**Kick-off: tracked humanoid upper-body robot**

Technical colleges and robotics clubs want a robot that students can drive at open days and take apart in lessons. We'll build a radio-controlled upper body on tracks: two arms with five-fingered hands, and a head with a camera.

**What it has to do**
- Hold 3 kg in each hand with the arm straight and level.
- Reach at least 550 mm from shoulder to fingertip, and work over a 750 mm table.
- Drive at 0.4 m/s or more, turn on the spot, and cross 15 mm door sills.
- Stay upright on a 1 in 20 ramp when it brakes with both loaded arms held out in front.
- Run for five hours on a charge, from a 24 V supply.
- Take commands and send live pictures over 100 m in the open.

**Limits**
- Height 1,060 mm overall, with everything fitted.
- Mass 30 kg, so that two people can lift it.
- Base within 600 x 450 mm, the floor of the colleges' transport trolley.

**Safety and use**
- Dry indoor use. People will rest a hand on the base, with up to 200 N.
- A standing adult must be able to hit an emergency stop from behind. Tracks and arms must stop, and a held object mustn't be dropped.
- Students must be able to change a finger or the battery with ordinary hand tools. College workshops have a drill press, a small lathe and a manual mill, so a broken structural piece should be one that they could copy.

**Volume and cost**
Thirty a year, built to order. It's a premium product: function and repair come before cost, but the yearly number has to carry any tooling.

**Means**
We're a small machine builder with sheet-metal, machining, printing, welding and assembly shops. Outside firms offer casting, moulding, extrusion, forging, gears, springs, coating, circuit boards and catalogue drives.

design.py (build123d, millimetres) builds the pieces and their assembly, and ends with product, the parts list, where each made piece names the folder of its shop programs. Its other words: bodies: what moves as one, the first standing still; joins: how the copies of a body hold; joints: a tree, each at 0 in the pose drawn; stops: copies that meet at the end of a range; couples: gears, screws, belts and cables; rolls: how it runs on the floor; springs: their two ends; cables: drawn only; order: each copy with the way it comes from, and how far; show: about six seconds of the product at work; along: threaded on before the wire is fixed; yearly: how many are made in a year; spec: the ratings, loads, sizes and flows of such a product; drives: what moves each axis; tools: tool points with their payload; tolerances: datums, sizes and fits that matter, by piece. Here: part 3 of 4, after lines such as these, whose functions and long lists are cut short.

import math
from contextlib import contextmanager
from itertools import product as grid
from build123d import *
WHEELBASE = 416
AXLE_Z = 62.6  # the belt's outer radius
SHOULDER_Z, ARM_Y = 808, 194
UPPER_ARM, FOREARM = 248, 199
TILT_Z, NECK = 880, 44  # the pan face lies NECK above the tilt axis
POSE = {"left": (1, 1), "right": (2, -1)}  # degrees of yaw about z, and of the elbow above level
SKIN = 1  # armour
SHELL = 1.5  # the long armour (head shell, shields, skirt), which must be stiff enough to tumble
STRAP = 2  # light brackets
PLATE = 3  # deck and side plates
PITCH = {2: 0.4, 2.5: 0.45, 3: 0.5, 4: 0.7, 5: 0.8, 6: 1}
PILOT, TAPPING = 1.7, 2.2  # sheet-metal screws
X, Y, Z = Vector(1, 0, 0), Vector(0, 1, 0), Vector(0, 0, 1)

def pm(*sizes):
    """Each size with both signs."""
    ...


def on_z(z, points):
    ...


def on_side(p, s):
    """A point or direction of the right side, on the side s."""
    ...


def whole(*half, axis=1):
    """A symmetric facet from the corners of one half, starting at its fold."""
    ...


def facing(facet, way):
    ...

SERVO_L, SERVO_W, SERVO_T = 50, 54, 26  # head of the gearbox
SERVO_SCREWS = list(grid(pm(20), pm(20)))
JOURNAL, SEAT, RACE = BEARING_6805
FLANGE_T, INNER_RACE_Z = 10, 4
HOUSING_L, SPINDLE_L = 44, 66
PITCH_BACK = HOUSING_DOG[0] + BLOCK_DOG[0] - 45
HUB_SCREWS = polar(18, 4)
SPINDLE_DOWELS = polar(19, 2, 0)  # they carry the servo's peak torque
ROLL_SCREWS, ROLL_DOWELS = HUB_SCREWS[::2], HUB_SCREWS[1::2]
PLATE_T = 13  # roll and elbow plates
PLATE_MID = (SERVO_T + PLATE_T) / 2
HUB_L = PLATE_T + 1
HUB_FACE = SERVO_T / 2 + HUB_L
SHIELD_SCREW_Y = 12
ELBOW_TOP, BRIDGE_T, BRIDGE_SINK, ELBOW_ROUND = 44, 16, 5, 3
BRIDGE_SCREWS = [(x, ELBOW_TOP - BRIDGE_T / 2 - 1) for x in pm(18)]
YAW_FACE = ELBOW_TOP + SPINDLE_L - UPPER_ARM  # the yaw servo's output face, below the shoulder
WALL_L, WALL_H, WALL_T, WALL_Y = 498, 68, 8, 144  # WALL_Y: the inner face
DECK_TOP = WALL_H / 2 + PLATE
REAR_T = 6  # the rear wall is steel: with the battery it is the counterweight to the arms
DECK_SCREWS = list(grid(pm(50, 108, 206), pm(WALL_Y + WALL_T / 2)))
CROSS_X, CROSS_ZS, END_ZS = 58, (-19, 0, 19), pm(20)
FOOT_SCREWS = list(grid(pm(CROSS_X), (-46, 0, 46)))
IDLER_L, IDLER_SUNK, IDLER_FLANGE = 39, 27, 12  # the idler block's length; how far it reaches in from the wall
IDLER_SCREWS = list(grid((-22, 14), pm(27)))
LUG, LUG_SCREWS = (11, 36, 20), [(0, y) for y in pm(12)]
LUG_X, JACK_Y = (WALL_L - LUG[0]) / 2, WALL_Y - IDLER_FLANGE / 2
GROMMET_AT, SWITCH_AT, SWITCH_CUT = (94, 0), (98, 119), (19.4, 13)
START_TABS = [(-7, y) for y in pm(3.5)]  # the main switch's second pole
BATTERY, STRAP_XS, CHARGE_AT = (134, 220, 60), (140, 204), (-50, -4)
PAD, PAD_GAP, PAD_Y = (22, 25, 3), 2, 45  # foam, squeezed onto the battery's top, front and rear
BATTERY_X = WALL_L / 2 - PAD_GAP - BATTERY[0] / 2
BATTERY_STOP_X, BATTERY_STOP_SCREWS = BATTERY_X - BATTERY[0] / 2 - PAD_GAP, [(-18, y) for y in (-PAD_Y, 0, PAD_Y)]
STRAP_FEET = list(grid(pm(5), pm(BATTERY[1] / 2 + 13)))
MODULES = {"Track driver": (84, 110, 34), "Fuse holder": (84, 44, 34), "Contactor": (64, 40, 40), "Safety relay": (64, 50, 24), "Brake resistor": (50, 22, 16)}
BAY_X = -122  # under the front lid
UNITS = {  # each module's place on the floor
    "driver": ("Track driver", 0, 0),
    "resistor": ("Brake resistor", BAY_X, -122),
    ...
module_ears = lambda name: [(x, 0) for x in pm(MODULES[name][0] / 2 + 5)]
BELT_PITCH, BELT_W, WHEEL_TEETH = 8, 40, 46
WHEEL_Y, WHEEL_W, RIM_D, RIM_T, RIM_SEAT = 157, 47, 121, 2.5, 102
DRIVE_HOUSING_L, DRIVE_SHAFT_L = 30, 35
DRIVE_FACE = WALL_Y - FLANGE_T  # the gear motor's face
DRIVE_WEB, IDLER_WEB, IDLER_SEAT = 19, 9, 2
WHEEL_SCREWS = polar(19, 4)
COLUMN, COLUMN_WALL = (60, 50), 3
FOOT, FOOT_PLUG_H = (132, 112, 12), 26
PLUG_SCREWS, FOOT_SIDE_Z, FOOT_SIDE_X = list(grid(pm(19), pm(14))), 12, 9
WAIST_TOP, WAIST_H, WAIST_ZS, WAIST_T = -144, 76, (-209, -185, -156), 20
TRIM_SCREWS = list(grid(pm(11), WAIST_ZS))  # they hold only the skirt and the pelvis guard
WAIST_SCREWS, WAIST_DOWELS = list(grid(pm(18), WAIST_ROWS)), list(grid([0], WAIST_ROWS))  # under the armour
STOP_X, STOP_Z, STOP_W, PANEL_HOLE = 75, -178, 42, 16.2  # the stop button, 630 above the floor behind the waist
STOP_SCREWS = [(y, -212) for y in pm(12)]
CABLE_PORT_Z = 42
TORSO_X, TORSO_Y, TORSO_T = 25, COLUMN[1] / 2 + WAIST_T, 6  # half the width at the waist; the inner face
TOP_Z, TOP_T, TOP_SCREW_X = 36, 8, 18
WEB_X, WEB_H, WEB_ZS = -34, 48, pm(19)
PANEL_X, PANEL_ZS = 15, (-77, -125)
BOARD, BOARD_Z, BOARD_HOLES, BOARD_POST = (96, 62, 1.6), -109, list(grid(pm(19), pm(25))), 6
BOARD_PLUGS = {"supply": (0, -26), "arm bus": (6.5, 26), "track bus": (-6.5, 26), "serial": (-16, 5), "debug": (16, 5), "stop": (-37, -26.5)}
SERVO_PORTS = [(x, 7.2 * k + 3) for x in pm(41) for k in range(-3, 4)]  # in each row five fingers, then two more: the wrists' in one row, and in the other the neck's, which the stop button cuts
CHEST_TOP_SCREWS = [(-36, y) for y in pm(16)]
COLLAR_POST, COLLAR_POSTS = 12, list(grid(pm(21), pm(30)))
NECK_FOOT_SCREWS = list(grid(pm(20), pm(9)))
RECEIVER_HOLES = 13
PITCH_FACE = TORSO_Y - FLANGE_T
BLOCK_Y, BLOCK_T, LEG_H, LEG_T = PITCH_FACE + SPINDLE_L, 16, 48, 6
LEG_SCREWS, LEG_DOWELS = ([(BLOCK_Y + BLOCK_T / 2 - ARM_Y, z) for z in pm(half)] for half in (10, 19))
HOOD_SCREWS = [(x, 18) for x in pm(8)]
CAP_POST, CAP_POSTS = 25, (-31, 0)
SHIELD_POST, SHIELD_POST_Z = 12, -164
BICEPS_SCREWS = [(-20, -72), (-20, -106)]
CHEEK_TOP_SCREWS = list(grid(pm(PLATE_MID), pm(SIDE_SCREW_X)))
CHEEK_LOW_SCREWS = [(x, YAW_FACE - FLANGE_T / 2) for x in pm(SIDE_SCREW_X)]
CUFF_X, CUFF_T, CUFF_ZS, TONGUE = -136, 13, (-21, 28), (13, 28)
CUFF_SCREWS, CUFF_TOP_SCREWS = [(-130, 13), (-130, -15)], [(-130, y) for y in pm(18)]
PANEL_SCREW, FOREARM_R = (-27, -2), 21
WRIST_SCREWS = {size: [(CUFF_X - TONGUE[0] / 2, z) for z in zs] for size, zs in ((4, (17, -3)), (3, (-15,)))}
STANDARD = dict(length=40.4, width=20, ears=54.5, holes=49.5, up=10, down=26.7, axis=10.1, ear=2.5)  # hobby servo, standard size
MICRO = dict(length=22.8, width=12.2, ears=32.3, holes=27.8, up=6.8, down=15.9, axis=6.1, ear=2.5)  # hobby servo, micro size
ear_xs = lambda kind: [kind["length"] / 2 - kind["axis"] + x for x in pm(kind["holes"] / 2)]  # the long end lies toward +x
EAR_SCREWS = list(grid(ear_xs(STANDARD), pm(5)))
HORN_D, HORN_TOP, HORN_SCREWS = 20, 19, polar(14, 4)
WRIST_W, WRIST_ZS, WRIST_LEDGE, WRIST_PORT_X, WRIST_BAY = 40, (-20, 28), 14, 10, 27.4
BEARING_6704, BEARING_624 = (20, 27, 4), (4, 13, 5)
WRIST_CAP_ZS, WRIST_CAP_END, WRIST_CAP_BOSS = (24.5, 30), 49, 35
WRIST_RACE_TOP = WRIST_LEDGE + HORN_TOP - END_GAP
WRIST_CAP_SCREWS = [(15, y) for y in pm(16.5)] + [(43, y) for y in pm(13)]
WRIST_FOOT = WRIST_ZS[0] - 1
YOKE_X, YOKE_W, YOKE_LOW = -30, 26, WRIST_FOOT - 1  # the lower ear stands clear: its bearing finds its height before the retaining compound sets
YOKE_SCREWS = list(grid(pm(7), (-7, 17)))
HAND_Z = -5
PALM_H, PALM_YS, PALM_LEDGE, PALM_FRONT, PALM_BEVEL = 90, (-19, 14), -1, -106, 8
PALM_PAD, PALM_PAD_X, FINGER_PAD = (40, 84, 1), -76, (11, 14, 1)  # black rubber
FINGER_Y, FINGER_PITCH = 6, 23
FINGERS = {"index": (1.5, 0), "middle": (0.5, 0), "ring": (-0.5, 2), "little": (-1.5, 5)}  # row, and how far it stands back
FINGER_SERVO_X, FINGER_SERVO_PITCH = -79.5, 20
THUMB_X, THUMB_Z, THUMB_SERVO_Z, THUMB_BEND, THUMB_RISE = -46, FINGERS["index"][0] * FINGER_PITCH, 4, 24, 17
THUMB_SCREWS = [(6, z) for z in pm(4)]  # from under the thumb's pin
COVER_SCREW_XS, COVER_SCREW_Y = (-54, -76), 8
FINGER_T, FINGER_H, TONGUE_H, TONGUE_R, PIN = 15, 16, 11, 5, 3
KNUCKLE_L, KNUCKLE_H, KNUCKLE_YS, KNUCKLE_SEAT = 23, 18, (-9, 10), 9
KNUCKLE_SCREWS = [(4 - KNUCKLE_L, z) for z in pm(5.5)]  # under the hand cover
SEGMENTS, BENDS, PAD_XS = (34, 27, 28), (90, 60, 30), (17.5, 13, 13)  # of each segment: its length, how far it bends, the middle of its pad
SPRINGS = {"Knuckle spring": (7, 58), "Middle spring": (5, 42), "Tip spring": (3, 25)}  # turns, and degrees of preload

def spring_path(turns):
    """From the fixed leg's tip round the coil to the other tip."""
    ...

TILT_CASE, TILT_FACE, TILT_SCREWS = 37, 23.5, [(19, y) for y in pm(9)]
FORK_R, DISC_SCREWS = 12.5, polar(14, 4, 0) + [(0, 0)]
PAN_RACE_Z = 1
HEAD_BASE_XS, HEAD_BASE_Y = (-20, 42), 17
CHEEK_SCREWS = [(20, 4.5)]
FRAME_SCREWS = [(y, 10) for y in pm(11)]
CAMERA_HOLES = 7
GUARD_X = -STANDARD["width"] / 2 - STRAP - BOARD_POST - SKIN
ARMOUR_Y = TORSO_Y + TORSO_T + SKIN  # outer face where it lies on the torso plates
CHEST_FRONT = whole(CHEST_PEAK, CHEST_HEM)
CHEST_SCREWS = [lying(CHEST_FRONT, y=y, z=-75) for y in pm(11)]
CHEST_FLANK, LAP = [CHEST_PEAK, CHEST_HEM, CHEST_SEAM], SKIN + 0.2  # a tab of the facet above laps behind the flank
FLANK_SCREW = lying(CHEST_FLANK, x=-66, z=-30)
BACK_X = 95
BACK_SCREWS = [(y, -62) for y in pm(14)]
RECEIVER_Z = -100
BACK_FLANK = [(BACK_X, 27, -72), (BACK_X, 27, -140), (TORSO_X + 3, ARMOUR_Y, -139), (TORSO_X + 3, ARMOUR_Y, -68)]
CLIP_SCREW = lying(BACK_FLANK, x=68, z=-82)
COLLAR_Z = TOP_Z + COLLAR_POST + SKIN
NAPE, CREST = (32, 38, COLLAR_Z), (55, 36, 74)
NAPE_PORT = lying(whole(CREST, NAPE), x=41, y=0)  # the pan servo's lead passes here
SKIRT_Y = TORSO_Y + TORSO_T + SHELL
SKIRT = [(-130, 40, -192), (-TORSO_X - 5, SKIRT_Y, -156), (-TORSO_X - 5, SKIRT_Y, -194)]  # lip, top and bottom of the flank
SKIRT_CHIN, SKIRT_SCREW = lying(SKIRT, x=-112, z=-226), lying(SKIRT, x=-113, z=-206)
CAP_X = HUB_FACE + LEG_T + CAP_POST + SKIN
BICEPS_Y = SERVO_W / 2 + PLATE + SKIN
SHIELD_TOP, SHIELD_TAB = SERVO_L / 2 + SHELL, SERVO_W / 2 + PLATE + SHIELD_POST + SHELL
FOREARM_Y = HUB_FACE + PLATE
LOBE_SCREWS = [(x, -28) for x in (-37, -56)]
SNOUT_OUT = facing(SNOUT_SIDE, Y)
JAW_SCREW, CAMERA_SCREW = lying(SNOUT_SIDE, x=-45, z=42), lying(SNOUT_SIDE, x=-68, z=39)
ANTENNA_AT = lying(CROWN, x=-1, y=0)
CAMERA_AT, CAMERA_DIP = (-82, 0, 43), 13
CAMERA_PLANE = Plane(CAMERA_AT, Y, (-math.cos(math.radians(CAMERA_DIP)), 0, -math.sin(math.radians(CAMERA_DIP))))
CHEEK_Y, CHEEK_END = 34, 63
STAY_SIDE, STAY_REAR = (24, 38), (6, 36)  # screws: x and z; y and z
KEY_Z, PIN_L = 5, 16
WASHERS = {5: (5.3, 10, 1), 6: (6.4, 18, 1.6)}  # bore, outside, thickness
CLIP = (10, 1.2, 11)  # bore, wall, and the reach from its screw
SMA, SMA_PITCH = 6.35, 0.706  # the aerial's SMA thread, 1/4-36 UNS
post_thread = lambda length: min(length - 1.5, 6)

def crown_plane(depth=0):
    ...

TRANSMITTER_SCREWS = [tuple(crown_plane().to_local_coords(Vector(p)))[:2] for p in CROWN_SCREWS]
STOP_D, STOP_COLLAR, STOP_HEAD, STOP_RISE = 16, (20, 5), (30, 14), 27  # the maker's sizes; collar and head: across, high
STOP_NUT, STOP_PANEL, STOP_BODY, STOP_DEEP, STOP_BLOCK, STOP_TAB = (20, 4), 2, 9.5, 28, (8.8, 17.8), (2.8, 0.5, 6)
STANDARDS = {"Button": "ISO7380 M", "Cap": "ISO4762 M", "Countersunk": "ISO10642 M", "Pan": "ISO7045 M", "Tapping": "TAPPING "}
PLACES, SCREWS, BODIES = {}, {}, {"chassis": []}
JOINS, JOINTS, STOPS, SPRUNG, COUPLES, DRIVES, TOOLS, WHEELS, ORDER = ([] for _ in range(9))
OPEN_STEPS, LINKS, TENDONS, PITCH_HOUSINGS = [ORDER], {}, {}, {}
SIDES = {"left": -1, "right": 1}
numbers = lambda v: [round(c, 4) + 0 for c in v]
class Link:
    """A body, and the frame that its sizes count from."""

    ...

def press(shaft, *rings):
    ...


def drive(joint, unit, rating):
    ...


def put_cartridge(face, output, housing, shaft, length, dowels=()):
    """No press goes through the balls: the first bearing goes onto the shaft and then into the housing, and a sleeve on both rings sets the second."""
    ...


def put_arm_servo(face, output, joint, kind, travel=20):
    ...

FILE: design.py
def put_hobby_servo(ears, output, joint, name, rating, moving="horn", way=Z):
    unit = [ears.copy(f"{name} case"), output.copy(f"{name} {moving}")]
    ears.step(unit, way, 35)
    drive(joint, unit, rating)
    return unit


def put_bearing_plate(piece, hub, face, body, turn, dowels=()):
    """Hub, bearing and plate are pressed together on the bench, and then slide onto the servo's square and pilot."""
    plate, output = face.copy(piece), face.turned(body, Z * math.copysign(1, face.way(Z)[1]), turn)
    with face.group(f"{plate} with its hub", Z, 20):
        shaft = output.put(hub)
        if dowels:
            output.dowels(on_z(HUB_L, dowels), shaft)
        press(shaft, face.bearing("6805", PLATE_T - RACE, plate, body, -Z))
        face.step([plate], -Z, 20)
    face.screws("Cap", 4, 16, on_z(PLATE_T - 4.5, SERVO_SCREWS))


def put_side(base, side, s):
    wall = base.at((0, s * WALL_Y, 0), Y * s, X)
    with wall.group(f"{side} side", Z, 150):
        wall.put("Side wall")
        face = wall.at((-WHEELBASE / 2, 0, DRIVE_FACE - WALL_Y))
        shaft = face.turned(f"{side} drive wheel")
        with face.group(f"{side} drive bearings", -Z, 40):
            put_cartridge(face, shaft, "Drive housing", "Drive shaft", DRIVE_HOUSING_L)
        with face.group(f"{side} track motor", -Z, 40):
            unit = [face.copy("Track motor"), shaft.copy("Track motor shaft")]
            face.step(unit)
            shaft.put("Key", X, 10)
        face.screws("Cap", 4, 25, on_z(FLANGE_T + WALL_T, SERVO_SCREWS))
        drive(f"{side} track", unit, "track")
        carrier = wall.at((WHEELBASE / 2, 0, -IDLER_SUNK))
        with carrier.group(f"{side} idler", -Z, 30):
            put_cartridge(carrier, carrier.turned(f"{side} idler wheel"), "Idler block", "Idler shaft", IDLER_L)
        inside = IDLER_SUNK - IDLER_FLANGE  # a straight driver reaches these screws across the battery's bay, with wheel and belt on
        carrier.step([carrier.at(p, -Z).copy("Washer M5") for p in on_z(inside, IDLER_SCREWS)], -Z, 5)
        carrier.screws("Cap", 5, 20, on_z(inside - WASHERS[5][2], IDLER_SCREWS), -Z)
        lug = wall.at((LUG_X, 0, 0))
        lug.put("Tension lug", -Z, 10)
        lug.screws("Button", 4, 16, on_z(WALL_T, LUG_SCREWS))
        lug.screws("Cap", 6, 25, [(LUG[0] / 2, 0, -IDLER_FLANGE / 2)], X)
    wall.screws("Button", 4, 16, on_z(WALL_T, grid(pm(CROSS_X), CROSS_ZS)))


def put_track(base, side, s):
    wheels = []
    for kind, x, joint in (("drive", -WHEELBASE / 2, f"{side} track"), ("idler", WHEELBASE / 2, f"{side} idler")):
        wheel = base.at((x, s * WHEEL_Y, 0), Y * s, Z).turned(f"{side} {kind} wheel")
        with wheel.group(f"{side} {kind} wheel", Z, 30):
            wheels.append(wheel.put(f"{kind.title()} wheel"))
            flanges = [wheel.at((0, 0, z), way, X).put("Wheel flange", Z, 10) for z, way in ((RIM_T, -Z), (WHEEL_W - RIM_T, Z))]
            press(wheels[-1], *flanges)
            JOINS.extend([wheels[-1], flange, "stake"] for flange in flanges)
        if kind == "drive":
            wheel.screws("Cap", 4, 16, on_z(DRIVE_WEB, WHEEL_SCREWS))
        else:
            wheel.at((0, 0, IDLER_WEB)).put("Washer")
            wheel.screws("Cap", 6, 16, [(0, 0, IDLER_WEB + WASHERS[6][2])])
        base.hinge(joint, wheel.body, -Y, at=(x, s * (WHEEL_Y + WHEEL_W / 2), 0))
        WHEELS.append([joint, wheels[-1]])
    belt = base.at((0, s * (WHEEL_Y + (WHEEL_W - BELT_W) / 2), 0), Y * s, X).copy("Track belt")
    ORDER.append({"put": [belt], "in_place": "wound"})  # endless: it goes on over the flanges, with the idler block run forward
    COUPLES.append({"follows": f"{side} idler", "drive": f"{side} track", "between": wheels[::-1], "belt": belt})


def put_base():
    base = Link("chassis", Pos(0, 0, AXLE_Z))
    floor = base.at((0, 0, -DECK_TOP))
    floor.put("Floor")
    bay, middle = floor.at((0, 0, PLATE)), BATTERY[2] / 2
    for x in STRAP_XS:
        strap = bay.at((x, 0, 0))
        with strap.group(f"battery strap at {x}"):
            strap.pads("Battery pad", [(0, y, BATTERY[2] + PAD_GAP) for y in pm(PAD_Y)], strap.put("Battery strap"))
        strap.screws("Button", 3, 5, on_z(STRAP, STRAP_FEET))
    angle = bay.at((BATTERY_STOP_X, 0, 0))
    angle.at((0, 0, middle), -X, Y).pads("Battery pad", [(y, 0, 0) for y in pm(PAD_Y)], angle.put("Battery stop"))
    angle.screws("Button", 3, 6, on_z(PLATE, BATTERY_STOP_SCREWS))
    for x in pm(CROSS_X):
        base.at((x - WALL_T / 2, 0, 0), X, Y).put("Cross member", Y, 80)
    for side, s in SIDES.items():
        put_side(base, side, s)
    floor.screws("Button", 3, 8, on_z(0, DECK_SCREWS), -Z)
    for side, s in SIDES.items():
        put_track(base, side, s)
    for name, x, y in UNITS.values():
        unit = bay.at((x, y, 0))
        unit.put(name, Z, 80)
        unit.screws("Button", 3, 6, on_z(PLATE, module_ears(name)))
    bay.at((BATTERY_X, 0, 0)).put("Battery", X, BATTERY[0] + 20)
    front, rear = (base.at((k * WALL_L / 2, 0, 0), X * k, Y) for k in pm(1))
    front.put("Front wall")
    with rear.group("rear wall"):
        rear.pads("Battery pad", [(y, middle - WALL_H / 2, 0) for y in pm(2 * PAD_Y)], rear.put("Rear wall"))
    for wall, thickness, length in ((front, PLATE, 8), (rear, REAR_T, 12)):
        wall.screws("Button", 3, length, on_z(thickness, grid(pm(WALL_Y + WALL_T / 2), END_ZS)))
    top = base.at((0, 0, WALL_H / 2))
    with top.group("deck"):
        deck = top.put("Deck")
        JOINS.append([top.at((*GROMMET_AT, PLATE)).put("Grommet", Z, 10), deck, "snap"])
        JOINS.append([top.at((*SWITCH_AT, PLATE)).put("Main switch", Z, 25), deck, "snap"])
    top.put("Front lid")
    top.screws("Button", 3, 8, on_z(PLATE, DECK_SCREWS))
    foot = base.at((0, 0, DECK_TOP))
    column = foot.at((0, 0, FOOT[2]))
    with foot.group("column"):
        foot.put("Foot")
        column.put("Foot plug")
        foot.screws("Cap", 6, 20, on_z(6.5, PLUG_SCREWS), -Z)
        tube = column.put("Column")
        JOINS.append([column.at((COLUMN[0] / 2, 0, CABLE_PORT_Z), X).put("Column grommet", Z, 10), tube, "snap"])
        for s in pm(1):
            column.screws("Button", 5, 10, [(x, s * COLUMN[1] / 2, FOOT_SIDE_Z) for x in pm(FOOT_SIDE_X)], Y * s)
            column.screws("Button", 5, 10, [(s * COLUMN[0] / 2, 0, FOOT_SIDE_Z)], X * s)
    foot.screws("Button", 5, 25, on_z(FOOT[2], FOOT_SCREWS))


def put_torso():
    torso = Link("chassis", Pos(0, 0, SHOULDER_Z))
    torso.put("Waist plug", Z, 90)
    with torso.group("stop button", X, 40):
        torso.put("Stop bracket")
        button = torso.at((STOP_X, 0, STOP_Z), X)
        button.step([button.copy("Stop button body"), button.copy("Stop button head")], Z, 20)
        button.at((0, 0, STOP_PANEL - PLATE)).put("Stop button nut", -Z, 10)
        button.put("Stop button contacts", -Z, 10)
    torso.screws("Button", 4, 16, [(COLUMN[0] / 2 + PLATE, *p) for p in STOP_SCREWS], X)
    for side, s in SIDES.items():
        plate = torso.at((0, s * TORSO_Y, 0), Y * s, X * -s)
        with plate.group(f"{side} torso plate", Z, 100):
            pins = plate.dowels(on_z(0, WAIST_DOWELS), plate.at((0, 0, -WAIST_T)).put("Waist spacer"))
            press(plate.put("Torso plate"), *pins)
            face = torso.at((0, s * PITCH_FACE, 0), Y * s, X if s > 0 else -Z)  # the two motors pass each other
            output = face.turned(f"{side} shoulder", Z, 0 if s > 0 else 90)
            with face.group(f"{side} pitch bearings", -Z):
                PITCH_HOUSINGS[side] = put_cartridge(face, output, "Spindle housing", "Spindle", HOUSING_L, SPINDLE_DOWELS)
            put_arm_servo(face, output, f"{side} shoulder pitch", "shoulder")
            face.screws("Cap", 4, 25, on_z(FLANGE_T + TORSO_T, SERVO_SCREWS))
            inside = torso.at((0, s * TORSO_Y, BOARD_Z), Y * -s, X)
            if s < 0:
                inside.posts(BOARD_POST, on_z(0, BOARD_HOLES))
                inside.at((0, 0, BOARD_POST)).put("Controller board")
                inside.screws("Button", 3, 5, on_z(BOARD_POST + BOARD[2], BOARD_HOLES))
            else:
                inside.put("Servo converter")
                inside.screws("Button", 3, 8, on_z(PLATE, BOARD_HOLES))
        plate.screws("Countersunk", 5, 40, on_z(TORSO_T, WAIST_SCREWS))
        torso.hinge(f"{side} shoulder pitch", output.body, Y, (PITCH_BACK, 90), (0, s * (PITCH_FACE + HOUSING_L / 2), 0))
    top = torso.at((0, 0, TOP_Z))
    for piece, place, way, length, holes in (("Torso web", torso.at((WEB_X - TOP_T / 2, 0, 0), X, Y), -Z, 16, [(WEB_X, z) for z in WEB_ZS]),
                                             ("Top plate", top.at((0, 0, -TOP_T)), Z, 12, [(x, TOP_Z - TOP_T / 2) for x in pm(TOP_SCREW_X)])):
        place.put(piece, way)
        for s in pm(1):
            torso.screws("Button", 4, length, [(x, s * (TORSO_Y + TORSO_T), z) for x, z in holes], Y * s)
    torso.put("Skirt", -X, 170)
    torso.put("Skirt side", Y)
    torso.screws("Tapping", TAPPING, 6.5, [SKIRT_SCREW], facing(SKIRT, Y))
    torso.put("Pelvis guard", -Z, 90)
    torso.put("Belly", -X, 130)
    with torso.group("back panel", X, 80):
        torso.put("Back panel")
        torso.at((BACK_X - SKIN, 0, RECEIVER_Z), -X, Y).put("Receiver")
        torso.screws("Button", 3, 6, [(BACK_X, y, RECEIVER_Z) for y in pm(RECEIVER_HOLES)], X, lock=False)
        for s in pm(1):
            out = facing(BACK_FLANK, Y)
            clip = torso.at(on_side(CLIP_SCREW, s), on_side(-out, s), on_side(Z.cross(out), s)).at((0, 0, SKIN))
            clip.screws("Button", 3, 8, [(0, 0, -SKIN)], -Z)
            clip.put("Cable clip", Z, 10)
            clip.at((0, 0, 2 * CLIP[1])).put("Nut M3", Z, 10)
    for s in pm(1):
        torso.screws("Button", 4, 6, [(x, s * (SKIRT_Y if z > WAIST_ZS[0] else ARMOUR_Y), z) for x, z in TRIM_SCREWS], Y * s)
        torso.screws("Button", 3, 6, [(x, s * ARMOUR_Y, z) for x, z in grid(pm(PANEL_X), PANEL_ZS)], Y * s)
    with torso.group("chest", -X, 120):
        torso.put("Chest")
        for s in pm(1):
            torso.screws("Tapping", TAPPING, 6.5, [on_side(FLANK_SCREW, s)], on_side(facing(CHEST_FLANK, Y), s))
    top.screws("Button", 3, 8, on_z(SKIN, CHEST_TOP_SCREWS))
    torso.screws("Tapping", TAPPING, 6.5, CHEST_SCREWS, facing(CHEST_FRONT, -X))
    return torso

def put_finger(root, joint, knuckle, way, reach):
    """Knuckle and three segments, sprung and pinned on the bench."""
    link, chain = root, [root]
    with root.group(f"{joint} finger", way, 30):
        before = root.put(knuckle)
        for piece, suffix, spring, length, bend, pad in zip(("Proximal finger", "Middle finger", "Fingertip"), ("", " middle", " tip"), SPRINGS, SEGMENTS, BENDS, PAD_XS):
            segment, wire = link.turned(f"{joint}{suffix} segment"), spring_path(SPRINGS[spring][0])
            link.hinge(joint + suffix, segment.body, -Z, (0, bend if suffix else reach))
            SPRUNG.append({"copy": link.put(spring, Z, 10), "from": [link.body, link.point(wire[0])], "to": [segment.body, segment.point(wire[-1])]})
            copy = segment.put(piece, X, 20)
            press(copy, segment.at((0, 0, -PIN_L / 2)).put("Finger pin", Z, 20))
            segment.at((pad, -FINGER_T / 2, 0), Y, X).pads("Finger pad", [(0, 0, 0)], copy)
            STOPS.extend({"joint": joint + suffix, "at": angle, "between": [copy, before]} for angle in ((0, bend) if suffix else (0,)))
            if suffix:
                COUPLES.append({"follows": joint + suffix, "drive": joint, "ratio": round(bend / BENDS[0], 3), "cable": True})  # the springs share the cord's travel out
            chain.append(segment)
            link, before = segment.at((length, 0, 0)), copy
    COUPLES.append({"follows": f"{joint} drum", "drive": joint, "ratio": 2.8, "cable": True})  # closing winds in 22 of cord
    return chain


def put_hand(wrist, side, s):
    yoke = wrist.turned(f"{side} hand")
    hand = yoke.at((0, 0, HAND_Z))
    with yoke.group(f"{side} hand", -X):
        palm = hand.put(f"{side.title()} palm")
        hand.at((PALM_PAD_X, s * PALM_YS[0], 0), Y * s, X).pads("Palm pad", [(0, 0, 0)], palm)
        bracket = yoke.put("Wrist yoke", X)
        yoke.screws("Button", 3, 8, [(YOKE_X + PLATE, *p) for p in YOKE_SCREWS], X)
        for name in [*reversed(FINGERS), "thumb"]:
            joint = f"{side} {name}"
            if name in FINGERS:
                row, lag = FINGERS[name]
                root = hand.at((PALM_FRONT + lag + KNUCKLE_SEAT - KNUCKLE_L, s * FINGER_Y, row * FINGER_PITCH), Z * -s, -X)
                ears = hand.at((FINGER_SERVO_X, s * PALM_LEDGE, row * FINGER_SERVO_PITCH), Y * s, X)
                chain = put_finger(root, joint, "Knuckle", Y, BENDS[0])
                root.screws("Button", 3, 25, [(x, KNUCKLE_YS[1], z) for x, z in KNUCKLE_SCREWS], Y)
            else:
                root = hand.at((THUMB_X, s * (PALM_YS[0] - THUMB_RISE), THUMB_Z), Z * s, Y * -s).turned(hand.body, -Z, THUMB_BEND)
                ears = hand.at((THUMB_X, s * PALM_LEDGE, THUMB_SERVO_Z), Y * s, -Z)
                chain = put_finger(root, joint, "Thumb knuckle", X, BENDS[0] // 2)
                hand.screws("Button", 3, 25, [(THUMB_X + x, s * PALM_LEDGE, THUMB_Z + z) for x, z in THUMB_SCREWS], Y * s)
            drum = ears.turned(f"{joint} drum")
            ears.hinge(drum.body, drum.body, at=(0, 0, MICRO["up"]))
            put_hobby_servo(ears, drum, joint, "Finger servo", "finger", "drum")
            ears.screws("Pan", 2, 6, [(x, 0, MICRO["ear"]) for x in ear_xs(MICRO)], more=20)
            TENDONS[joint] = chain
        hand.at(z=Z * s, x=X).put("Hand cover", Y, 40)
        for k in pm(1):
            hand.screws("Pan", 2, 4, [(x, s * COVER_SCREW_Y, k * (PALM_H / 2 + SKIN)) for x in COVER_SCREW_XS], Z * k)
    yoke.screws("Button", 3, 8, on_z(WRIST_LEDGE + HORN_TOP + PLATE, HORN_SCREWS))
    yoke.bearing("624", WRIST_FOOT - BEARING_624[2], bracket, wrist.body, -Z, "glue")
    wrist.screws("Cap", 4, 12, [(0, 0, WRIST_FOOT - BEARING_624[2])], -Z)
    wrist.hinge(f"{side} wrist", yoke.body, Z * s, (-45, 45))
    TOOLS.append({"on": palm, "at": hand.point((PALM_FRONT + 20, s * PALM_YS[0], 0)), "payload_kg": 3})


def put_forearm(forearm, side, s):
    flat = lambda k, y, t: forearm.at((0, k * y + t * (k > 0), 0), -Y, X)
    for k in pm(1):
        flat(k, HUB_FACE, PLATE).put("Forearm plate", Z * -k, 20)
        forearm.screws("Cap", 5, 10, [(x, k * FOREARM_Y, z) for x, z in HUB_SCREWS], Y * k)
    forearm.put("Forearm block", -X, 30)
    forearm.put("Forearm bottom", -Z, 50)
    for k in pm(1):
        outside = lambda holes: [(x, k * (FOREARM_Y + STRAP), z) for x, z in holes]
        flat(k, FOREARM_Y, STRAP).put("Forearm panel", Z * -k, 20)
        forearm.screws("Button", 4, 12, outside(CUFF_SCREWS), Y * k)
        forearm.screws("Button", 3, 5, outside([PANEL_SCREW]), Y * k)
        forearm.screws("Tapping", TAPPING, 6.5, outside(LOBE_SCREWS), Y * k)
    forearm.put("Forearm top", Z, 20)
    forearm.screws("Button", 3, 6, on_z(CUFF_ZS[1] + SKIN, CUFF_TOP_SCREWS))
    wrist = forearm.at((-FOREARM, 0, 0))
    wrist.put("Wrist housing", -X, 20)
    for k in pm(1):
        for size, holes in WRIST_SCREWS.items():
            forearm.screws("Button", size, 12, [(x, k * WRIST_W / 2, z) for x, z in holes], Y * k)
    ears = wrist.at((0, 0, WRIST_LEDGE))
    horn = put_hobby_servo(ears, ears.turned(f"{side} hand"), f"{side} wrist", "Wrist servo", "wrist")[1]
    ears.screws("Button", 3, 8, on_z(STANDARD["ear"], EAR_SCREWS))
    with wrist.group(f"{side} wrist cap", Z, 15):  # its bearing centres it on the horn before its screws are drawn
        ring = wrist.bearing("6704", WRIST_RACE_TOP - BEARING_6704[2], wrist.put("Wrist cap"), f"{side} hand")
    JOINS.append([ring, horn, "glue"])  # retaining compound
    wrist.screws("Cap", 3, 8, on_z(WRIST_CAP_ZS[1] - 3, WRIST_CAP_SCREWS))
    put_hand(wrist, side, s)


def put_arm(side, s):
    yaw, lift = POSE[side]
    shoulder = Link(f"{side} shoulder", Pos(0, s * ARM_Y, SHOULDER_Z))
    arm = shoulder.turned(f"{side} upper arm")
    elbow = arm.at((0, 0, -UPPER_ARM)).turned(f"{side} elbow", Z, yaw)
    forearm = elbow.turned(f"{side} forearm", Y, lift)
    LINKS.update({link.body: link for link in (shoulder, arm, elbow, forearm)})
    outward = lambda link: link.at(x=X * s)

    root = shoulder.at((0, s * (BLOCK_Y - ARM_Y), 0), Y * -s, X * s)
    legs = {k: shoulder.at((k * HUB_FACE, 0, 0), X * k, Y * s) for k in pm(1)}
    with root.group(f"{side} shoulder block", -Z, 60):
        carrier = root.put("Shoulder block")
        for leg in legs.values():
            leg.dowels(on_z(0, LEG_DOWELS), carrier)
    STOPS.append({"joint": f"{side} shoulder pitch", "at": PITCH_BACK, "between": [carrier, PITCH_HOUSINGS[side]]})
    root.screws("Cap", 5, 20, on_z(-10, HUB_SCREWS), -Z)
    outward(shoulder).put("Hood", Y)
    root.screws("Button", 3, 6, on_z(-BLOCK_T - SKIN, HOOD_SCREWS), -Z)
    with arm.group(f"{side} arm", Y * s, 140):
        faces = [arm.at((k * SERVO_T / 2, 0, 0), X * k, -Z) for k in pm(1)]
        put_arm_servo(faces[0], faces[0].turned(shoulder.body), f"{side} shoulder roll", "shoulder")
        for face in faces:
            put_bearing_plate("Roll plate", "Roll hub", face, shoulder.body, 90, ROLL_DOWELS)
        face = arm.at((0, 0, YAW_FACE), -Z, -X)
        output = face.turned(elbow.body, -Z, yaw)
        with face.group(f"{side} yaw drive", Z, 60):
            put_cartridge(face, output, "Spindle housing", "Spindle", HOUSING_L, SPINDLE_DOWELS)
            put_arm_servo(face, output, f"{side} arm yaw", "elbow")
            face.screws("Cap", 4, 16, on_z(FLANGE_T, SERVO_SCREWS))
        for k in pm(1):
            arm.at((0, k * SERVO_W / 2 + PLATE * (k > 0), 0), -Y, X).put("Arm cheek", Z * -k, 20)
            for size, holes in ((4, CHEEK_TOP_SCREWS), (5, CHEEK_LOW_SCREWS)):
                arm.screws("Button", size, 10, [(x, k * (SERVO_W / 2 + PLATE), z) for x, z in holes], Y * k)
        arm.put("Biceps", -X, 70)
        for k in pm(1):
            arm.screws("Button", 3, 5, [(x, k * BICEPS_Y, z) for x, z in BICEPS_SCREWS], Y * k)
        shield = outward(arm)
        shield.posts(SHIELD_POST, [(0, SERVO_W / 2 + PLATE, SHIELD_POST_Z)], Y)
        shield.put("Shield", Y)
        shield.screws("Button", 3, 6, [(x, SHIELD_SCREW_Y, SHIELD_TOP) for x in pm(PLATE_MID)])
        shield.screws("Button", 3, 6, [(0, SHIELD_TAB, SHIELD_POST_Z)], Y)
        bridge = elbow.at((0, 0, ELBOW_TOP))
        bridge.put("Elbow bridge", -Z, 20)
        bridge.screws("Cap", 5, 20, on_z(-10, HUB_SCREWS), -Z)
        for k in (-s, s):  # the servo comes with its first plate, from the side
            face = elbow.at((0, k * SERVO_T / 2, 0), Y * k, X * -k)
            if k != s:
                with face.group(f"{side} elbow", Z, 90):
                    output = face.at(x=X * s)
                    put_arm_servo(output, output.turned(forearm.body, Z * -s, lift), f"{side} elbow", "elbow")
                    put_bearing_plate("Elbow plate", "Hub", face, forearm.body, lift)
            else:
                put_bearing_plate("Elbow plate", "Hub", face, forearm.body, lift)
            elbow.screws("Cap", 5, 20, [(x, k * (SERVO_T / 2 + PLATE_T - BRIDGE_SINK), z) for x, z in BRIDGE_SCREWS], Y * k)
        put_forearm(forearm, side, s)
    for k, leg in legs.items():
        leg.put("Shoulder leg", Z, 30)
        leg.screws("Button", 5, 16, on_z(LEG_T, ROLL_SCREWS + LEG_SCREWS))
        leg.posts(CAP_POST, [(y, 0, LEG_T) for y in CAP_POSTS])
        cap = shoulder.at(z=Z * k * s, x=X * k)
        cap.put("Shoulder cap", X, 40)
        whip = k > 0 and s > 0  # the aerial's stud stands in for one screw
        cap.screws("Button", 3, 6, [(CAP_X, y, 0) for y in CAP_POSTS[whip:]], X)
        if whip:
            cap.at((CAP_X, CAP_POSTS[0], 0), X, Y).put("Whip antenna", Z, 10)
    shoulder.hinge(f"{side} shoulder roll", arm.body, X * s, (-10, 90))  # further in, the armour meets
    arm.hinge(f"{side} arm yaw", elbow.body, Z * s, (-90, 90), (0, 0, YAW_FACE - HOUSING_L / 2))
    elbow.hinge(f"{side} elbow", forearm.body, Y, (-90, 30))


def put_head(torso):
    top, case = torso.at((0, 0, TOP_Z)), torso.at((0, 0, TILT_Z - SHOULDER_Z))
    neck = case.turned("neck")
    head = neck.at((0, 0, NECK)).turned("head")
    with top.group("tilt servo"):
        discs = [neck.at(z=Y * s, x=-Z).copy("Tilt servo disc") for s in pm(1)]
        unit = [case.at(z=Y, x=-Z).copy("Tilt servo case"), discs[0]]
        case.step(unit + discs[1:])
        for k in pm(1):
            top.at(x=X * k).put("Neck foot", X, 20)
        holes = lambda x: [(x, y, -down) for down, y in TILT_SCREWS]
        case.screws("Button", 3, 6, holes(STANDARD["width"] / 2 + STRAP), X)
        case.posts(BOARD_POST, holes(-STANDARD["width"] / 2 - STRAP), -X)
    top.screws("Button", 3, 8, on_z(STRAP, NECK_FOOT_SCREWS))
    top.posts(COLLAR_POST, on_z(0, COLLAR_POSTS))
    collar = torso.put("Collar", Z, 150)
    JOINS.append([torso.at(NAPE_PORT, facing(whole(CREST, NAPE), Z)).put("Nape grommet", Z, 5), collar, "snap"])
    torso.screws("Button", 3, 6, on_z(COLLAR_Z, COLLAR_POSTS))
    torso.screws("Tapping", TAPPING, 6.5, [(BACK_X + SKIN, *p) for p in BACK_SCREWS], X)
    case.put("Neck guard", -X, 20)
    case.screws("Button", 3, 5, holes(GUARD_X), -X)
    with head.group("head"):
        base = head.put("Head base")
        ring = head.bearing("6704", PAN_RACE_Z, base, neck.body, -Z)
        ears = head.at((0, 0, HORN_TOP), -Z, X)
        horn = put_hobby_servo(ears, ears.turned(neck.body), "neck pan", "Pan servo", "neck", way=-Z)[1]
        JOINS.append([ring, horn, "glue"])  # retaining compound
        head.screws("Button", 3, 8, on_z(HORN_TOP, EAR_SCREWS))
        neck.put("Neck fork", -Z)
        neck.screws("Button", 3, 6, on_z(NECK - STRAP, HORN_SCREWS), -Z)
        head.put("Head frame", -X)
        head.screws("Button", 3, 8, [(HEAD_BASE_XS[0] - PLATE, *p) for p in FRAME_SCREWS], -X)
        for side, s in SIDES.items():
            head.put(f"{side.title()} head cheek", Y * s)
            head.screws("Button", 3, 6, [(x, s * (HEAD_BASE_Y + SKIN), z) for x, z in CHEEK_SCREWS], Y * s)
        head.put("Head stay", Z, 20)
        for s in pm(1):
            head.screws("Tapping", TAPPING, 6.5, [(STAY_SIDE[0], s * CHEEK_Y, STAY_SIDE[1])], Y * s)
        head.screws("Tapping", TAPPING, 6.5, [(CHEEK_END, y, STAY_REAR[1]) for y in pm(STAY_REAR[0])], X)
        crown = head.at(ANTENNA_AT, crown_plane().z_dir, crown_plane().x_dir)
        crown.at((0, 0, -SHELL - PLATE)).put("Video transmitter", X, 40)
        with head.group("head shell", Z, 100):
            head.put("Head shell")
            camera = head.at(CAMERA_AT, CAMERA_PLANE.z_dir, Y)
            with head.group("camera", X, 50):
                head.put("Camera bracket")
                camera.put("Camera")
                camera.screws("Pan", 2, 4, [(x, 0, -SKIN) for x in pm(CAMERA_HOLES)], -Z)
            head.put("Jaw", -Z)
            for s in pm(1):
                head.screws("Tapping", TAPPING, 6.5, [on_side(JAW_SCREW, s), on_side(CAMERA_SCREW, s)], on_side(SNOUT_OUT, s))
        crown.screws("Button", 3, 10, on_z(0, TRANSMITTER_SCREWS))
        crown.put("Mushroom antenna", Z, 12)
    for s in pm(1):
        neck.screws("Button", 3, 6, [(x, s * (TILT_FACE + STRAP), z) for x, z in DISC_SCREWS], Y * s)
    case.hinge("neck tilt", neck.body, Y, (-45, 45))
    neck.hinge("neck pan", head.body, Z, (-75, 75), (0, 0, NECK))
    drive("neck tilt", unit, "neck")


put_base()
put_head(put_torso())
for side, s in SIDES.items():
    put_arm(side, s)


def copies(name, piece):
    return [place * piece for place in PLACES[name]]


# ---- Pieces
BLACK, WHITE, BLUE, BRIGHT, STEEL = "#17171a anodised aluminium", "#ecebe6 paint", "#1c2560 paint", "aluminium", "blackened steel"
SHEET, BAR, C45 = "aluminium 5052-H32", "aluminium 6061-T6", "steel C45"
MADE = [
    (SHEET, BLACK, "Floor, Deck, Front lid, Front wall, Battery strap, Battery stop, Arm cheek, Forearm plate, Wrist yoke, Neck foot, Neck guard, Neck fork, Head frame"),
    (SHEET, WHITE, "Chest, Back panel, Collar, Skirt, Skirt side, Hood, Shield, Biceps, Forearm top, Forearm bottom, Hand cover, Head shell, Jaw, Camera bracket, Left head cheek, Right head cheek, Head stay"),
    (SHEET, BLUE, "Belly, Shoulder cap, Forearm panel"),
    (SHEET, "black paint", "Pelvis guard"),
    (SHEET, "#f2c200 paint", "Stop bracket"),
    (BAR, BLACK, "Side wall, Cross member, Drive housing, Idler block, Tension lug, Foot, Foot plug, Waist plug, Waist spacer, Torso plate, Torso web, Top plate, Spindle housing, Shoulder block, Shoulder leg, Roll plate, "
                 "Elbow bridge, Elbow plate, Forearm block, Wrist housing, Wrist cap, Left palm, Right palm, Knuckle, Thumb knuckle, Proximal finger, Middle finger, Fingertip, Head base"),
    (BAR, BRIGHT, "Drive wheel, Idler wheel, Wheel flange"),
    ("aluminium 6063-T6", BLACK, "Column"),
    ("mild steel S235", "black paint", "Rear wall"),
    (C45, STEEL, "Drive shaft, Idler shaft, Spindle, Hub, Roll hub"),
    ("FR4", "green plastic", "Controller board"),
    ("spring steel", "steel", ", ".join(SPRINGS)),
]


def threads(size, mouths, depth, normal=Z, male=False, pitch=None):
    return [{"male": male, "d": size, "pitch": pitch or PITCH[size], "from": numbers(p), "to": numbers(Vector(p) - normal * depth)} for p in mouths]


def bought(name, material, finish, grams, *tapped_holes):
    return {"bought": name, "material": material, "finish": finish, "grams": grams, **({"threads": sum(tapped_holes, [])} if tapped_holes else {})}


PIECES = {name: {"folder": name.lower().replace(" ", "_"), "material": material, "finish": finish} for material, finish, names in MADE for name in names.split(", ")}
PIECES |= {name: PIECES[name] | {"flexible": True} for name in SPRINGS}
PIECES |= {name: PIECES[name] | {"set": True} for name in ("Drive wheel", "Idler wheel")}
PIECES |= {name: {"bought": f"{STANDARDS[kind]}{size}x{length}", "finish": STEEL if kind in ("Cap", "Countersunk") else "zinc steel"} for name, (kind, size, length) in SCREWS.items()}  # cap heads 12.9, the others 10.9
PIECES |= {f"Bearing {kind} {ring} ring": {"bought": f"BEARING {kind}"} for kind in ("6805", "624") for ring in ("outer", "inner")}
PIECES |= {f"Bearing 6704 {ring} ring": bought("thin-section ball bearing 6704ZZ, 20 x 27 x 4", "steel", "steel", 3) for ring in ("outer", "inner")}
PIECES |= {f"Standoff {n}": bought(f"male-female hexagon standoff M3 x {n} + 6, 5.5 across flats, brass", "brass", "black paint" if n > BOARD_POST else "brass", round(0.2 * n + 0.2, 1),
                                   threads(3, [(0, 0, -0.75)], 5.25, male=True), threads(3, [(0, 0, n)], post_thread(n))) for n in (BOARD_POST, COLLAR_POST, CAP_POST)}
for kind, rating in (("Shoulder", "4.2 A, 32 N m rated, 45 N m peak, 900:1"), ("Elbow", "3 A, 15 N m rated, 24 N m peak, 400:1")):
    name = f"geared robot servo 24 V {rating}, absolute encoder, CAN driver"
    PIECES[f"{kind} servo case"] = bought(name, "steel", "black paint", 515, threads(4, on_z(0, SERVO_SCREWS), SERVO_T))
    PIECES[f"{kind} servo output"] = bought(name, "steel", "steel", 40)
    PIECES[f"{kind} servo board"] = bought(name, "FR4", "green plastic", 5)
for kind, rating in (("Wrist", "3 A, 7 N m, brushless, lead at the bottom"), ("Pan", "2.5 A, 3.2 N m")):
    name = f"standard hobby servo 6 V {rating}, steel gears, with disc horn"
    PIECES[f"{kind} servo case"] = bought(name, "aluminium", "black plastic", 66)
    PIECES[f"{kind} servo horn"] = bought(name, "aluminium", BLACK, 6, threads(3, on_z(HORN_TOP, HORN_SCREWS), 7))
TILT_SERVO, FINGER_SERVO = "double-ended robot servo 6 V, 3.2 N m, with two discs", "micro servo 6 V 1.4 A, 0.55 N m, falls back to 0.2 N m when held, 270 degrees, steel gears, with cord drum"
TRACK_MOTOR, STOP_BUTTON = "planetary gear motor 24 V 90 W, 76:1, with encoder", "emergency stop button 16 mm, 30 mm head, twist release, 2 NC"
PIECES |= {
    "Tilt servo case": bought(TILT_SERVO, "aluminium", "black plastic", 62, *[threads(3, [(x, s * STANDARD["width"] / 2, z) for x, z in TILT_SCREWS], 6, Y * s) for s in pm(1)]),
    "Tilt servo disc": bought(TILT_SERVO, "aluminium", BLACK, 4, threads(3, on_z(TILT_FACE, DISC_SCREWS), 4.5)),
    "Finger servo case": bought(FINGER_SERVO, "aluminium", "black plastic", 19),
    "Finger servo drum": bought(FINGER_SERVO, "acetal", "black plastic", 1),
    "Track motor": bought(TRACK_MOTOR, "steel", "steel", 1250, threads(4, on_z(0, SERVO_SCREWS), 10)),
    "Track motor shaft": bought(TRACK_MOTOR, "steel", "steel", 35),
    "Track belt": bought("double-sided timing belt HTD 1200-D8M-40", "rubber CR", "black rubber", 290),
    "Key": bought("parallel key DIN6885 A 4 x 4 x 16", "steel", "steel", 2),
    "Circlip 25": bought("shaft circlip DIN 471 25 x 1.2, groove 23.9 x 1.3", "spring steel", STEEL, 1.8) | {"flexible": True},
    "Washer": bought("large washer ISO7093 M6, 6.4 x 18 x 1.6", "steel", STEEL, 3),
    "Washer M5": {"bought": "ISO7089 M5", "finish": STEEL},
    "Dowel": bought("hardened dowel pin 4 m6 x 12, steel, ISO 8734", "steel", "steel", 1.2),
    "Battery pad": bought("self-adhesive foam pad, 22 x 25 x 3", "PU foam", "black rubber", 0.4),
    "Finger pad": bought("self-adhesive rubber pad, 11 x 14 x 1, 50 Shore A", "rubber NBR", "black rubber", 0.2),
    "Palm pad": bought("self-adhesive rubber pad, 40 x 84 x 1, 50 Shore A", "rubber NBR", "black rubber", 4),
    "Finger pin": {"bought": f"ISO2338 {PIN}x{PIN_L}", "finish": STEEL},
    "Battery": bought("cased lithium-ion battery pack 24 V 23 Ah, 7S9P, with BMS protection, thermistor, 60 A fuse, switch input, and a charge socket behind a 7.5 A fuse and a diode", "ABS", "black plastic", 3500),
    "Track driver": bought("two-channel DC motor driver 24 V 2 x 15 A, CAN, encoder inputs, set ramps", "aluminium", BLACK, 260),
    "Contactor": bought("DC contactor 24 V, two changeover contacts of 30 A", "PA6", "black plastic", 130),
    "Fuse holder": bought("five-way blade fuse holder 100 A with a minus bar, and fuses of 15, 15, 20, 10 and 2 A", "PA6", "black plastic", 90),
    "Safety relay": bought("two-channel emergency stop relay 24 V with monitored start and contacts delayed by 1 s", "PA6", "#f2c200 plastic", 110),
    "Brake resistor": bought("aluminium-housed resistor 0.47 ohm 50 W", "aluminium", "aluminium", 30),
    "Servo converter": bought("DC-DC converter 24 V to 6 V 25 A and 12 V 1 A, current-limited, with through terminals for each arm", "aluminium", BLACK, 90),
    "Receiver": bought("radio control receiver 2.4 GHz, 6 V, serial output", "ABS", "black plastic", 20, threads(3, [(x, 0, 0) for x in pm(RECEIVER_HOLES)], 7, -Z)),
    "Whip antenna": bought("whip antenna 2.4 GHz with M3 stud", "TPE", "black rubber", 14, threads(3, [(0, 0, 0)], 6, male=True)),
    "Video transmitter": bought("video transmitter 5.8 GHz, 12 V 2 W", "aluminium", BLACK, 14, threads(3, on_z(0, TRANSMITTER_SCREWS), 7), threads(SMA, [(0, 0, 0)], 7, pitch=SMA_PITCH)),
    "Mushroom antenna": bought("mushroom antenna 5.8 GHz", "ABS", "#e4e4e8 plastic", 12, threads(SMA, [(0, 0, 0)], 9, male=True, pitch=SMA_PITCH)),
    "Camera": bought("miniature video camera 12 V 1 W with lens", "ABS", "black plastic", 12, threads(2, [(x, 0, 0) for x in pm(CAMERA_HOLES)], 4.5, -Z)),
    "Grommet": bought("rubber grommet, 12 mm bore, for a 16 mm hole in 3 mm sheet", "silicone rubber", "#ecebe6 rubber", 1),
    "Column grommet": bought("rubber grommet, 12 mm bore, for a 16 mm hole in 3 mm sheet", "rubber", "black rubber", 1),
    "Nape grommet": bought("rubber grommet, 8 mm bore, for a 12 mm hole in 1 mm sheet", "rubber", "black rubber", 0.5),
    "Main switch": bought("snap-in rocker switch for 3 mm panels, two poles, off / on / momentary start, 24 V 6 A", "PA6", "#c0281e plastic", 4),
    "Stop button body": bought(STOP_BUTTON, "PA6", "black plastic", 5, threads(STOP_D, [(0, 0, -0.5)], STOP_BODY - 0.5, male=True, pitch=1)),
    "Stop button head": bought(STOP_BUTTON, "PA6", "#c0281e plastic", 6),
    "Stop button nut": bought(STOP_BUTTON, "PA6", "grey plastic", 1.5, threads(STOP_D, [(0, 0, -STOP_PANEL)], STOP_NUT[1] - 0.1, pitch=1)),
    "Stop button contacts": bought(STOP_BUTTON, "PA6", "grey plastic", 5),
    "Cable clip": bought("nylon P-clip cable clamp for 10 mm, 3.4 mm hole", "PA6", "black plastic", 1),
    "Nut M3": {"bought": "ISO4032 M3"},
}

# ---- Cables
# Rails: 24 V from the battery (23 Ah, 60 A fuse; all peaks together are 52 A) by 10 mm2 leads to the fuse holder. The main switch works the battery's output switch.
#   Each arm: 15 A fuse, a pole of the arms' contactor, 1.5 mm2. Tracks: 20 A fuse, the tracks' contactor, 2.5 mm2. Safety relay and coils: 2 A fuse.
#   Servo converter in the torso: 10 A fuse, 1.5 mm2; it gives 6 V 25 A and 12 V 1 A. The black sleeve in the column holds these three pairs.
#   The charger plugs straight into the battery, whose socket is fused and dead from outside.
# Track motors (8 A peak) and their encoders: track driver, one six-core cable each; the white CAN cable ties the driver to the controller.
#   The driver's ramps are set to 0.8 m/s2. With 3 kg in each hand and both arms level in front, the robot tips at 10 degrees or 1.7 m/s2; with both behind it, where the pitch stops don't let them go, at 7.5 degrees.
# Arm servos (4.2 A peak at the shoulder, whose motor has a faster winding, 3 A below; driver and absolute encoder built in): 24 V and the arm CAN bus from the converter's terminals, chained from servo to servo.
# Wrist (3 A, 20 AWG) and finger servos (1.4 A, 24 AWG): ports of the controller, each behind its own resettable fuse, by leads in the arm's sleeve, which fans out at the wrist.
# Neck servos (2.5 A): fused ports of the controller, a lead each. Receiver: serial port. Camera and video transmitter: 12 V by the front neck lead.
# Stop button: two channels to the safety relay, by a six-core lead that also takes a delayed contact to the controller. The track driver ramps down at once.
#   After 1 s both contactors drop, and the controller's switch cuts the neck; only the controller, the fingers and the wrists, which it then holds still, stay live, so that a held thing doesn't fall.
#   After power-up or a stop, the relay starts only when the main switch is pressed past on and let go: its second pole works the relay's start input, by two leads.
# No joint has a holding brake. Whenever the arms' contactor is off, its rest contacts put the brake resistor across each arm's supply, so that the motors brake
#   through their bridges' diodes: an empty arm stays up on its gears' friction, and 3 kg in a level arm sink at about 10 degrees a second. The tracks coast.
# Spare loops lie in the forearms, in the head, under the collar, and ahead of the battery. There is no fan.
CABLES, LEAD = [], 2.4  # a finger servo's three-core lead
# The sleeve leaves the yaw servo's back slanting down, and lies in a loop behind the elbow: over the whole yaw it flexes on more than 3.5 diameters.
YAW_LOOP_D, YAW_LOOP_AT, YAW_LOOP_FALL = 60, (67, -24, 33), 4.5  # across; its centre where it begins; its fall in an eighth of a turn
SLEEVE, RED, ORANGE, IVORY, WRAP = "black rubber", "#c0281e plastic", "#e0562a plastic", "#e6e2d6 plastic", "#1f6fd8 plastic"


def cable(d, finish, *runs):
    """Each run is a link and the points that the cable passes on it."""
    CABLES.append({"d": d, "finish": finish, "through": [[link.body, link.point(p)] for link, *points in runs for p in points]})


def terminal(unit, x, top):
    """The points of a wire that comes down from the height top onto a unit's terminal."""
    name, u, v = UNITS[unit]
    _, width, height = MODULES[name]
    ledge = (height - WALL_H) / 2
    return [(u + x, v + width / 2 - 5, z) for z in (max(top - 8, ledge + 6), ledge - 2)]


def socket_ends(place):
    """The last two points of a lead that goes into a socket on the controller."""
    return [(place[0], BOARD_POST + BOARD[2] - TORSO_Y + y, BOARD_Z - place[1]) for y in (12, 5)]


def wire_base(base, torso):
    front, way = BATTERY_X - BATTERY[0] / 2, -6  # the battery's end; the height of the cable ways
    leaving = lambda *place: terminal(*place)[::-1]
    aft = lambda y, z: [(-CROSS_X, y, z), (0, y, z), (CROSS_X, y, z)]
    for d, finish, start, end, x, top in ((3, RED, "fuses", "relay", -25, 8), (4.5, RED, "fuses", "arms", -15, 22), (3.5, RED, "fuses", "tracks", -5, 16), (2.5, ORANGE, "arms", "resistor", 5, 12),
                                          (2.5, SLEEVE, "resistor", "fuses", 15, 28), (3, ORANGE, "relay", "tracks", -15, 29), (3, ORANGE, "tracks", "arms", -25, 16)):
        a, b = leaving(start, x, top), terminal(end, x, top)
        cable(d, finish, (base, *a, *[(a[0][0], a[0][1] + (b[0][1] - a[0][1]) * k, top) for k in (0.2, 0.8)], *b))
    for finish, x, y in ((RED, 35, 84), (SLEEVE, 25, 92)):
        cable(6, finish, (base, *leaving("fuses", x, 12), (BAY_X + x, y - 26, 19), (BAY_X + x + 10, y - 5, 11), *aft(y, 2), (90, y, 0), (front, y, 0)))
    cable(3.5, RED, (base, *leaving("tracks", 25, 14), (-90, 4, 16), (-72, 36, 10), (-71, 62, 0), (-CROSS_X, 75, -3), (-36, 74, 2), (-25, 62, 6), *terminal("driver", -25, 6)))
    cable(3.5, SLEEVE, (base, *leaving("fuses", 5, 4), (-114, 54, 1), (-96, 58, -6), (-78, 68, -10), (-CROSS_X, 75, -10), (-28, 74, -6), (-15, 62, 4), *terminal("driver", -15, 6)))
    cable(2.5, ORANGE, (base, *leaving("relay", 15, -4), (-96, 116, -4), (-76, 104, -12), (-CROSS_X, 96, -13), (-16, 84, -8), (-5, 62, 3), *terminal("driver", -5, 6)))
    for x, y in ((0, 101), (7, 104)):
        cable(2, RED, (base, *[(SWITCH_AT[0] + x, SWITCH_AT[1], DECK_TOP - z) for z in (20, 28)], (SWITCH_AT[0] + x / 2, y + 4, 1), (front, y, 0)))
    for (u, v), x, y in zip(START_TABS, (5, -5), (107, 111)):
        tab = [(SWITCH_AT[0] + u - ahead, SWITCH_AT[1] + v, DECK_TOP - z) for ahead, z in ((10, 35), (0, 28), (0, 20))]
        cable(2, ORANGE, (base, *leaving("relay", x, 10), (BAY_X + x + 9, y + 4, 11), (-85, y + 6, 10), *aft(y, 2), *tab))
    for s in pm(1):
        cable(5, SLEEVE, (base, (-191, s * 26, 19.5), (-187, s * 55, 25), (-182, s * 92, 26), (-164, s * 120, 16), (-125, s * 128, 6), (-CROSS_X, s * 109, way - 2), (-36, s * 98, -20), (-29, s * 76, -24), (-29, s * 55, -25)))
    port, gx = DECK_TOP + FOOT[2] + CABLE_PORT_Z, GROMMET_AT[0]
    rise = lambda y, o: [(gx + o, y, 24), (gx + o, y, DECK_TOP + 4), (gx - 5 + o, y, port - 24 + o / 2), (gx - 30 + o / 2, y, port - 2 + o), (COLUMN[0] / 2, y, port + o), (7 - o, y, port + 9 + o), (-o, y, port + 40), (-o, y, port + 120)]
    neck = lambda y, o: [(-o, y, WAIST_TOP - z) for z in (WAIST_H + 60, WAIST_H, 0)]
    trunk = (-76, -72, 6)  # the arms' pairs and the converter's meet here
    cable(4.5, RED, (base, *leaving("arms", 25, 14), (-88, -68, 14), trunk))
    cable(4.5, SLEEVE, (base, *leaving("fuses", -35, 16), (-152, 26, 22), (-120, 4, 14), (-104, -4, 22), (-78, -36, 16), trunk))
    cable(7, SLEEVE, (base, trunk, *aft(-80, -2), (84, -60, -6), (gx, -24, -8), (gx, 0, 4), *rise(2.4, 0)), (torso, *neck(3, 0), (0, 9, -124), (0, 23, -108)))
    cable(4, IVORY, (base, (20, -55, -22), (30, -72, -18), (CROSS_X, -76, -13), (84, -56, -16), (gx + 4, -24, -16), (gx + 2, -7, 2), *rise(-2.9, 1.9)),
          (torso, *neck(-3.5, 2), (-3, -5, -128), (-5, -16, -120), *socket_ends(BOARD_PLUGS["track bus"])))
    fork = (4, -4, WAIST_TOP + 8)
    cable(3.5, SLEEVE, (base, *leaving("relay", 25, 0), (-88, 108, 4), *aft(100, 2), (80, 92, -8), (80, 50, -12), (84, 10, -8), (gx - 5, -2, 8), *rise(-2.4, -2.2)), (torso, *neck(-3.5, -2.2), fork))
    cable(2, SLEEVE, (torso, fork, (-8, -10, -112), (-28, -16, -88), *socket_ends(BOARD_PLUGS["stop"])))
    cable(3, SLEEVE, (torso, fork, (20, 4, -132), (34, 14, -138), (38, 22, -156), (36, 18, STOP_Z + 4), (36, 8, STOP_Z), (STOP_X - STOP_DEEP, 0, STOP_Z)))


def wire_head(torso, head):
    cable(2.5, IVORY, (torso, *socket_ends(BOARD_PLUGS["arm bus"])[::-1], (12, -10, -130), (18, 23, -116)))
    down = lambda y: [(66, y, 32), (81, y, 8), (82, y, -35), (70, y, -70), (48, y / 2 - 4, -88)]
    for x, finish in ((2.5, RED), (-2.5, SLEEVE)):
        cable(3.5, finish, (torso, (x - 6, 23, -96), (x - 3, 0, -87), *socket_ends((BOARD_PLUGS["supply"][0] + x, BOARD_PLUGS["supply"][1]))))
    cable(2.5, SLEEVE, (torso, (BACK_X - 13, -8, RECEIVER_Z - 10), (50, -14, -106), (10, -16, -106), (-10, -18, -111), *socket_ends(BOARD_PLUGS["serial"])))
    cable(2.5, SLEEVE, (torso, (0, TILT_CASE / 2, 47), (8, 22, 43), (30, 22, 42), (50, 18, 40), *down(0), (46, -16, -112), *socket_ends(SERVO_PORTS[-2])))
    cable(4, SLEEVE, (head, (30.3, 0, 36), (44, 0, 30), (50, 0, 14), (47, 0, -8)), (torso, (34, 0, 82), (34, 0, 67), NAPE_PORT, (50, -3, 48), (62, -22, 38), (77, -20, 20), (84, 18, -2), *down(-7)[2:], (52, -16, -118), *socket_ends(SERVO_PORTS[-1])))
    cable(4, SLEEVE, (head, (-6, -12, 85), (-14, -21, 72), (-32, -18, 62), (-50, -6, 54), (-52, 4, 38), (-36, 2, 28), (-31, -2, 6), (-42, -2, -16)),
          (torso, (-52, -8, 76), (-49, -16, 54), (-33, -22, 43), (0, -22.5, 42.5), (40, -22, 41), (62, -8, 34), *down(12)[1:], (24, 28, -94)))
    cable(2, SLEEVE, (head, CAMERA_PLANE.from_local_coords((0, -7.5, 2.5)), (-80, 0, 56), (-60, 6, 66), (-34, 18, 72), (-18, 20, 78), (-8, 12, 85)))
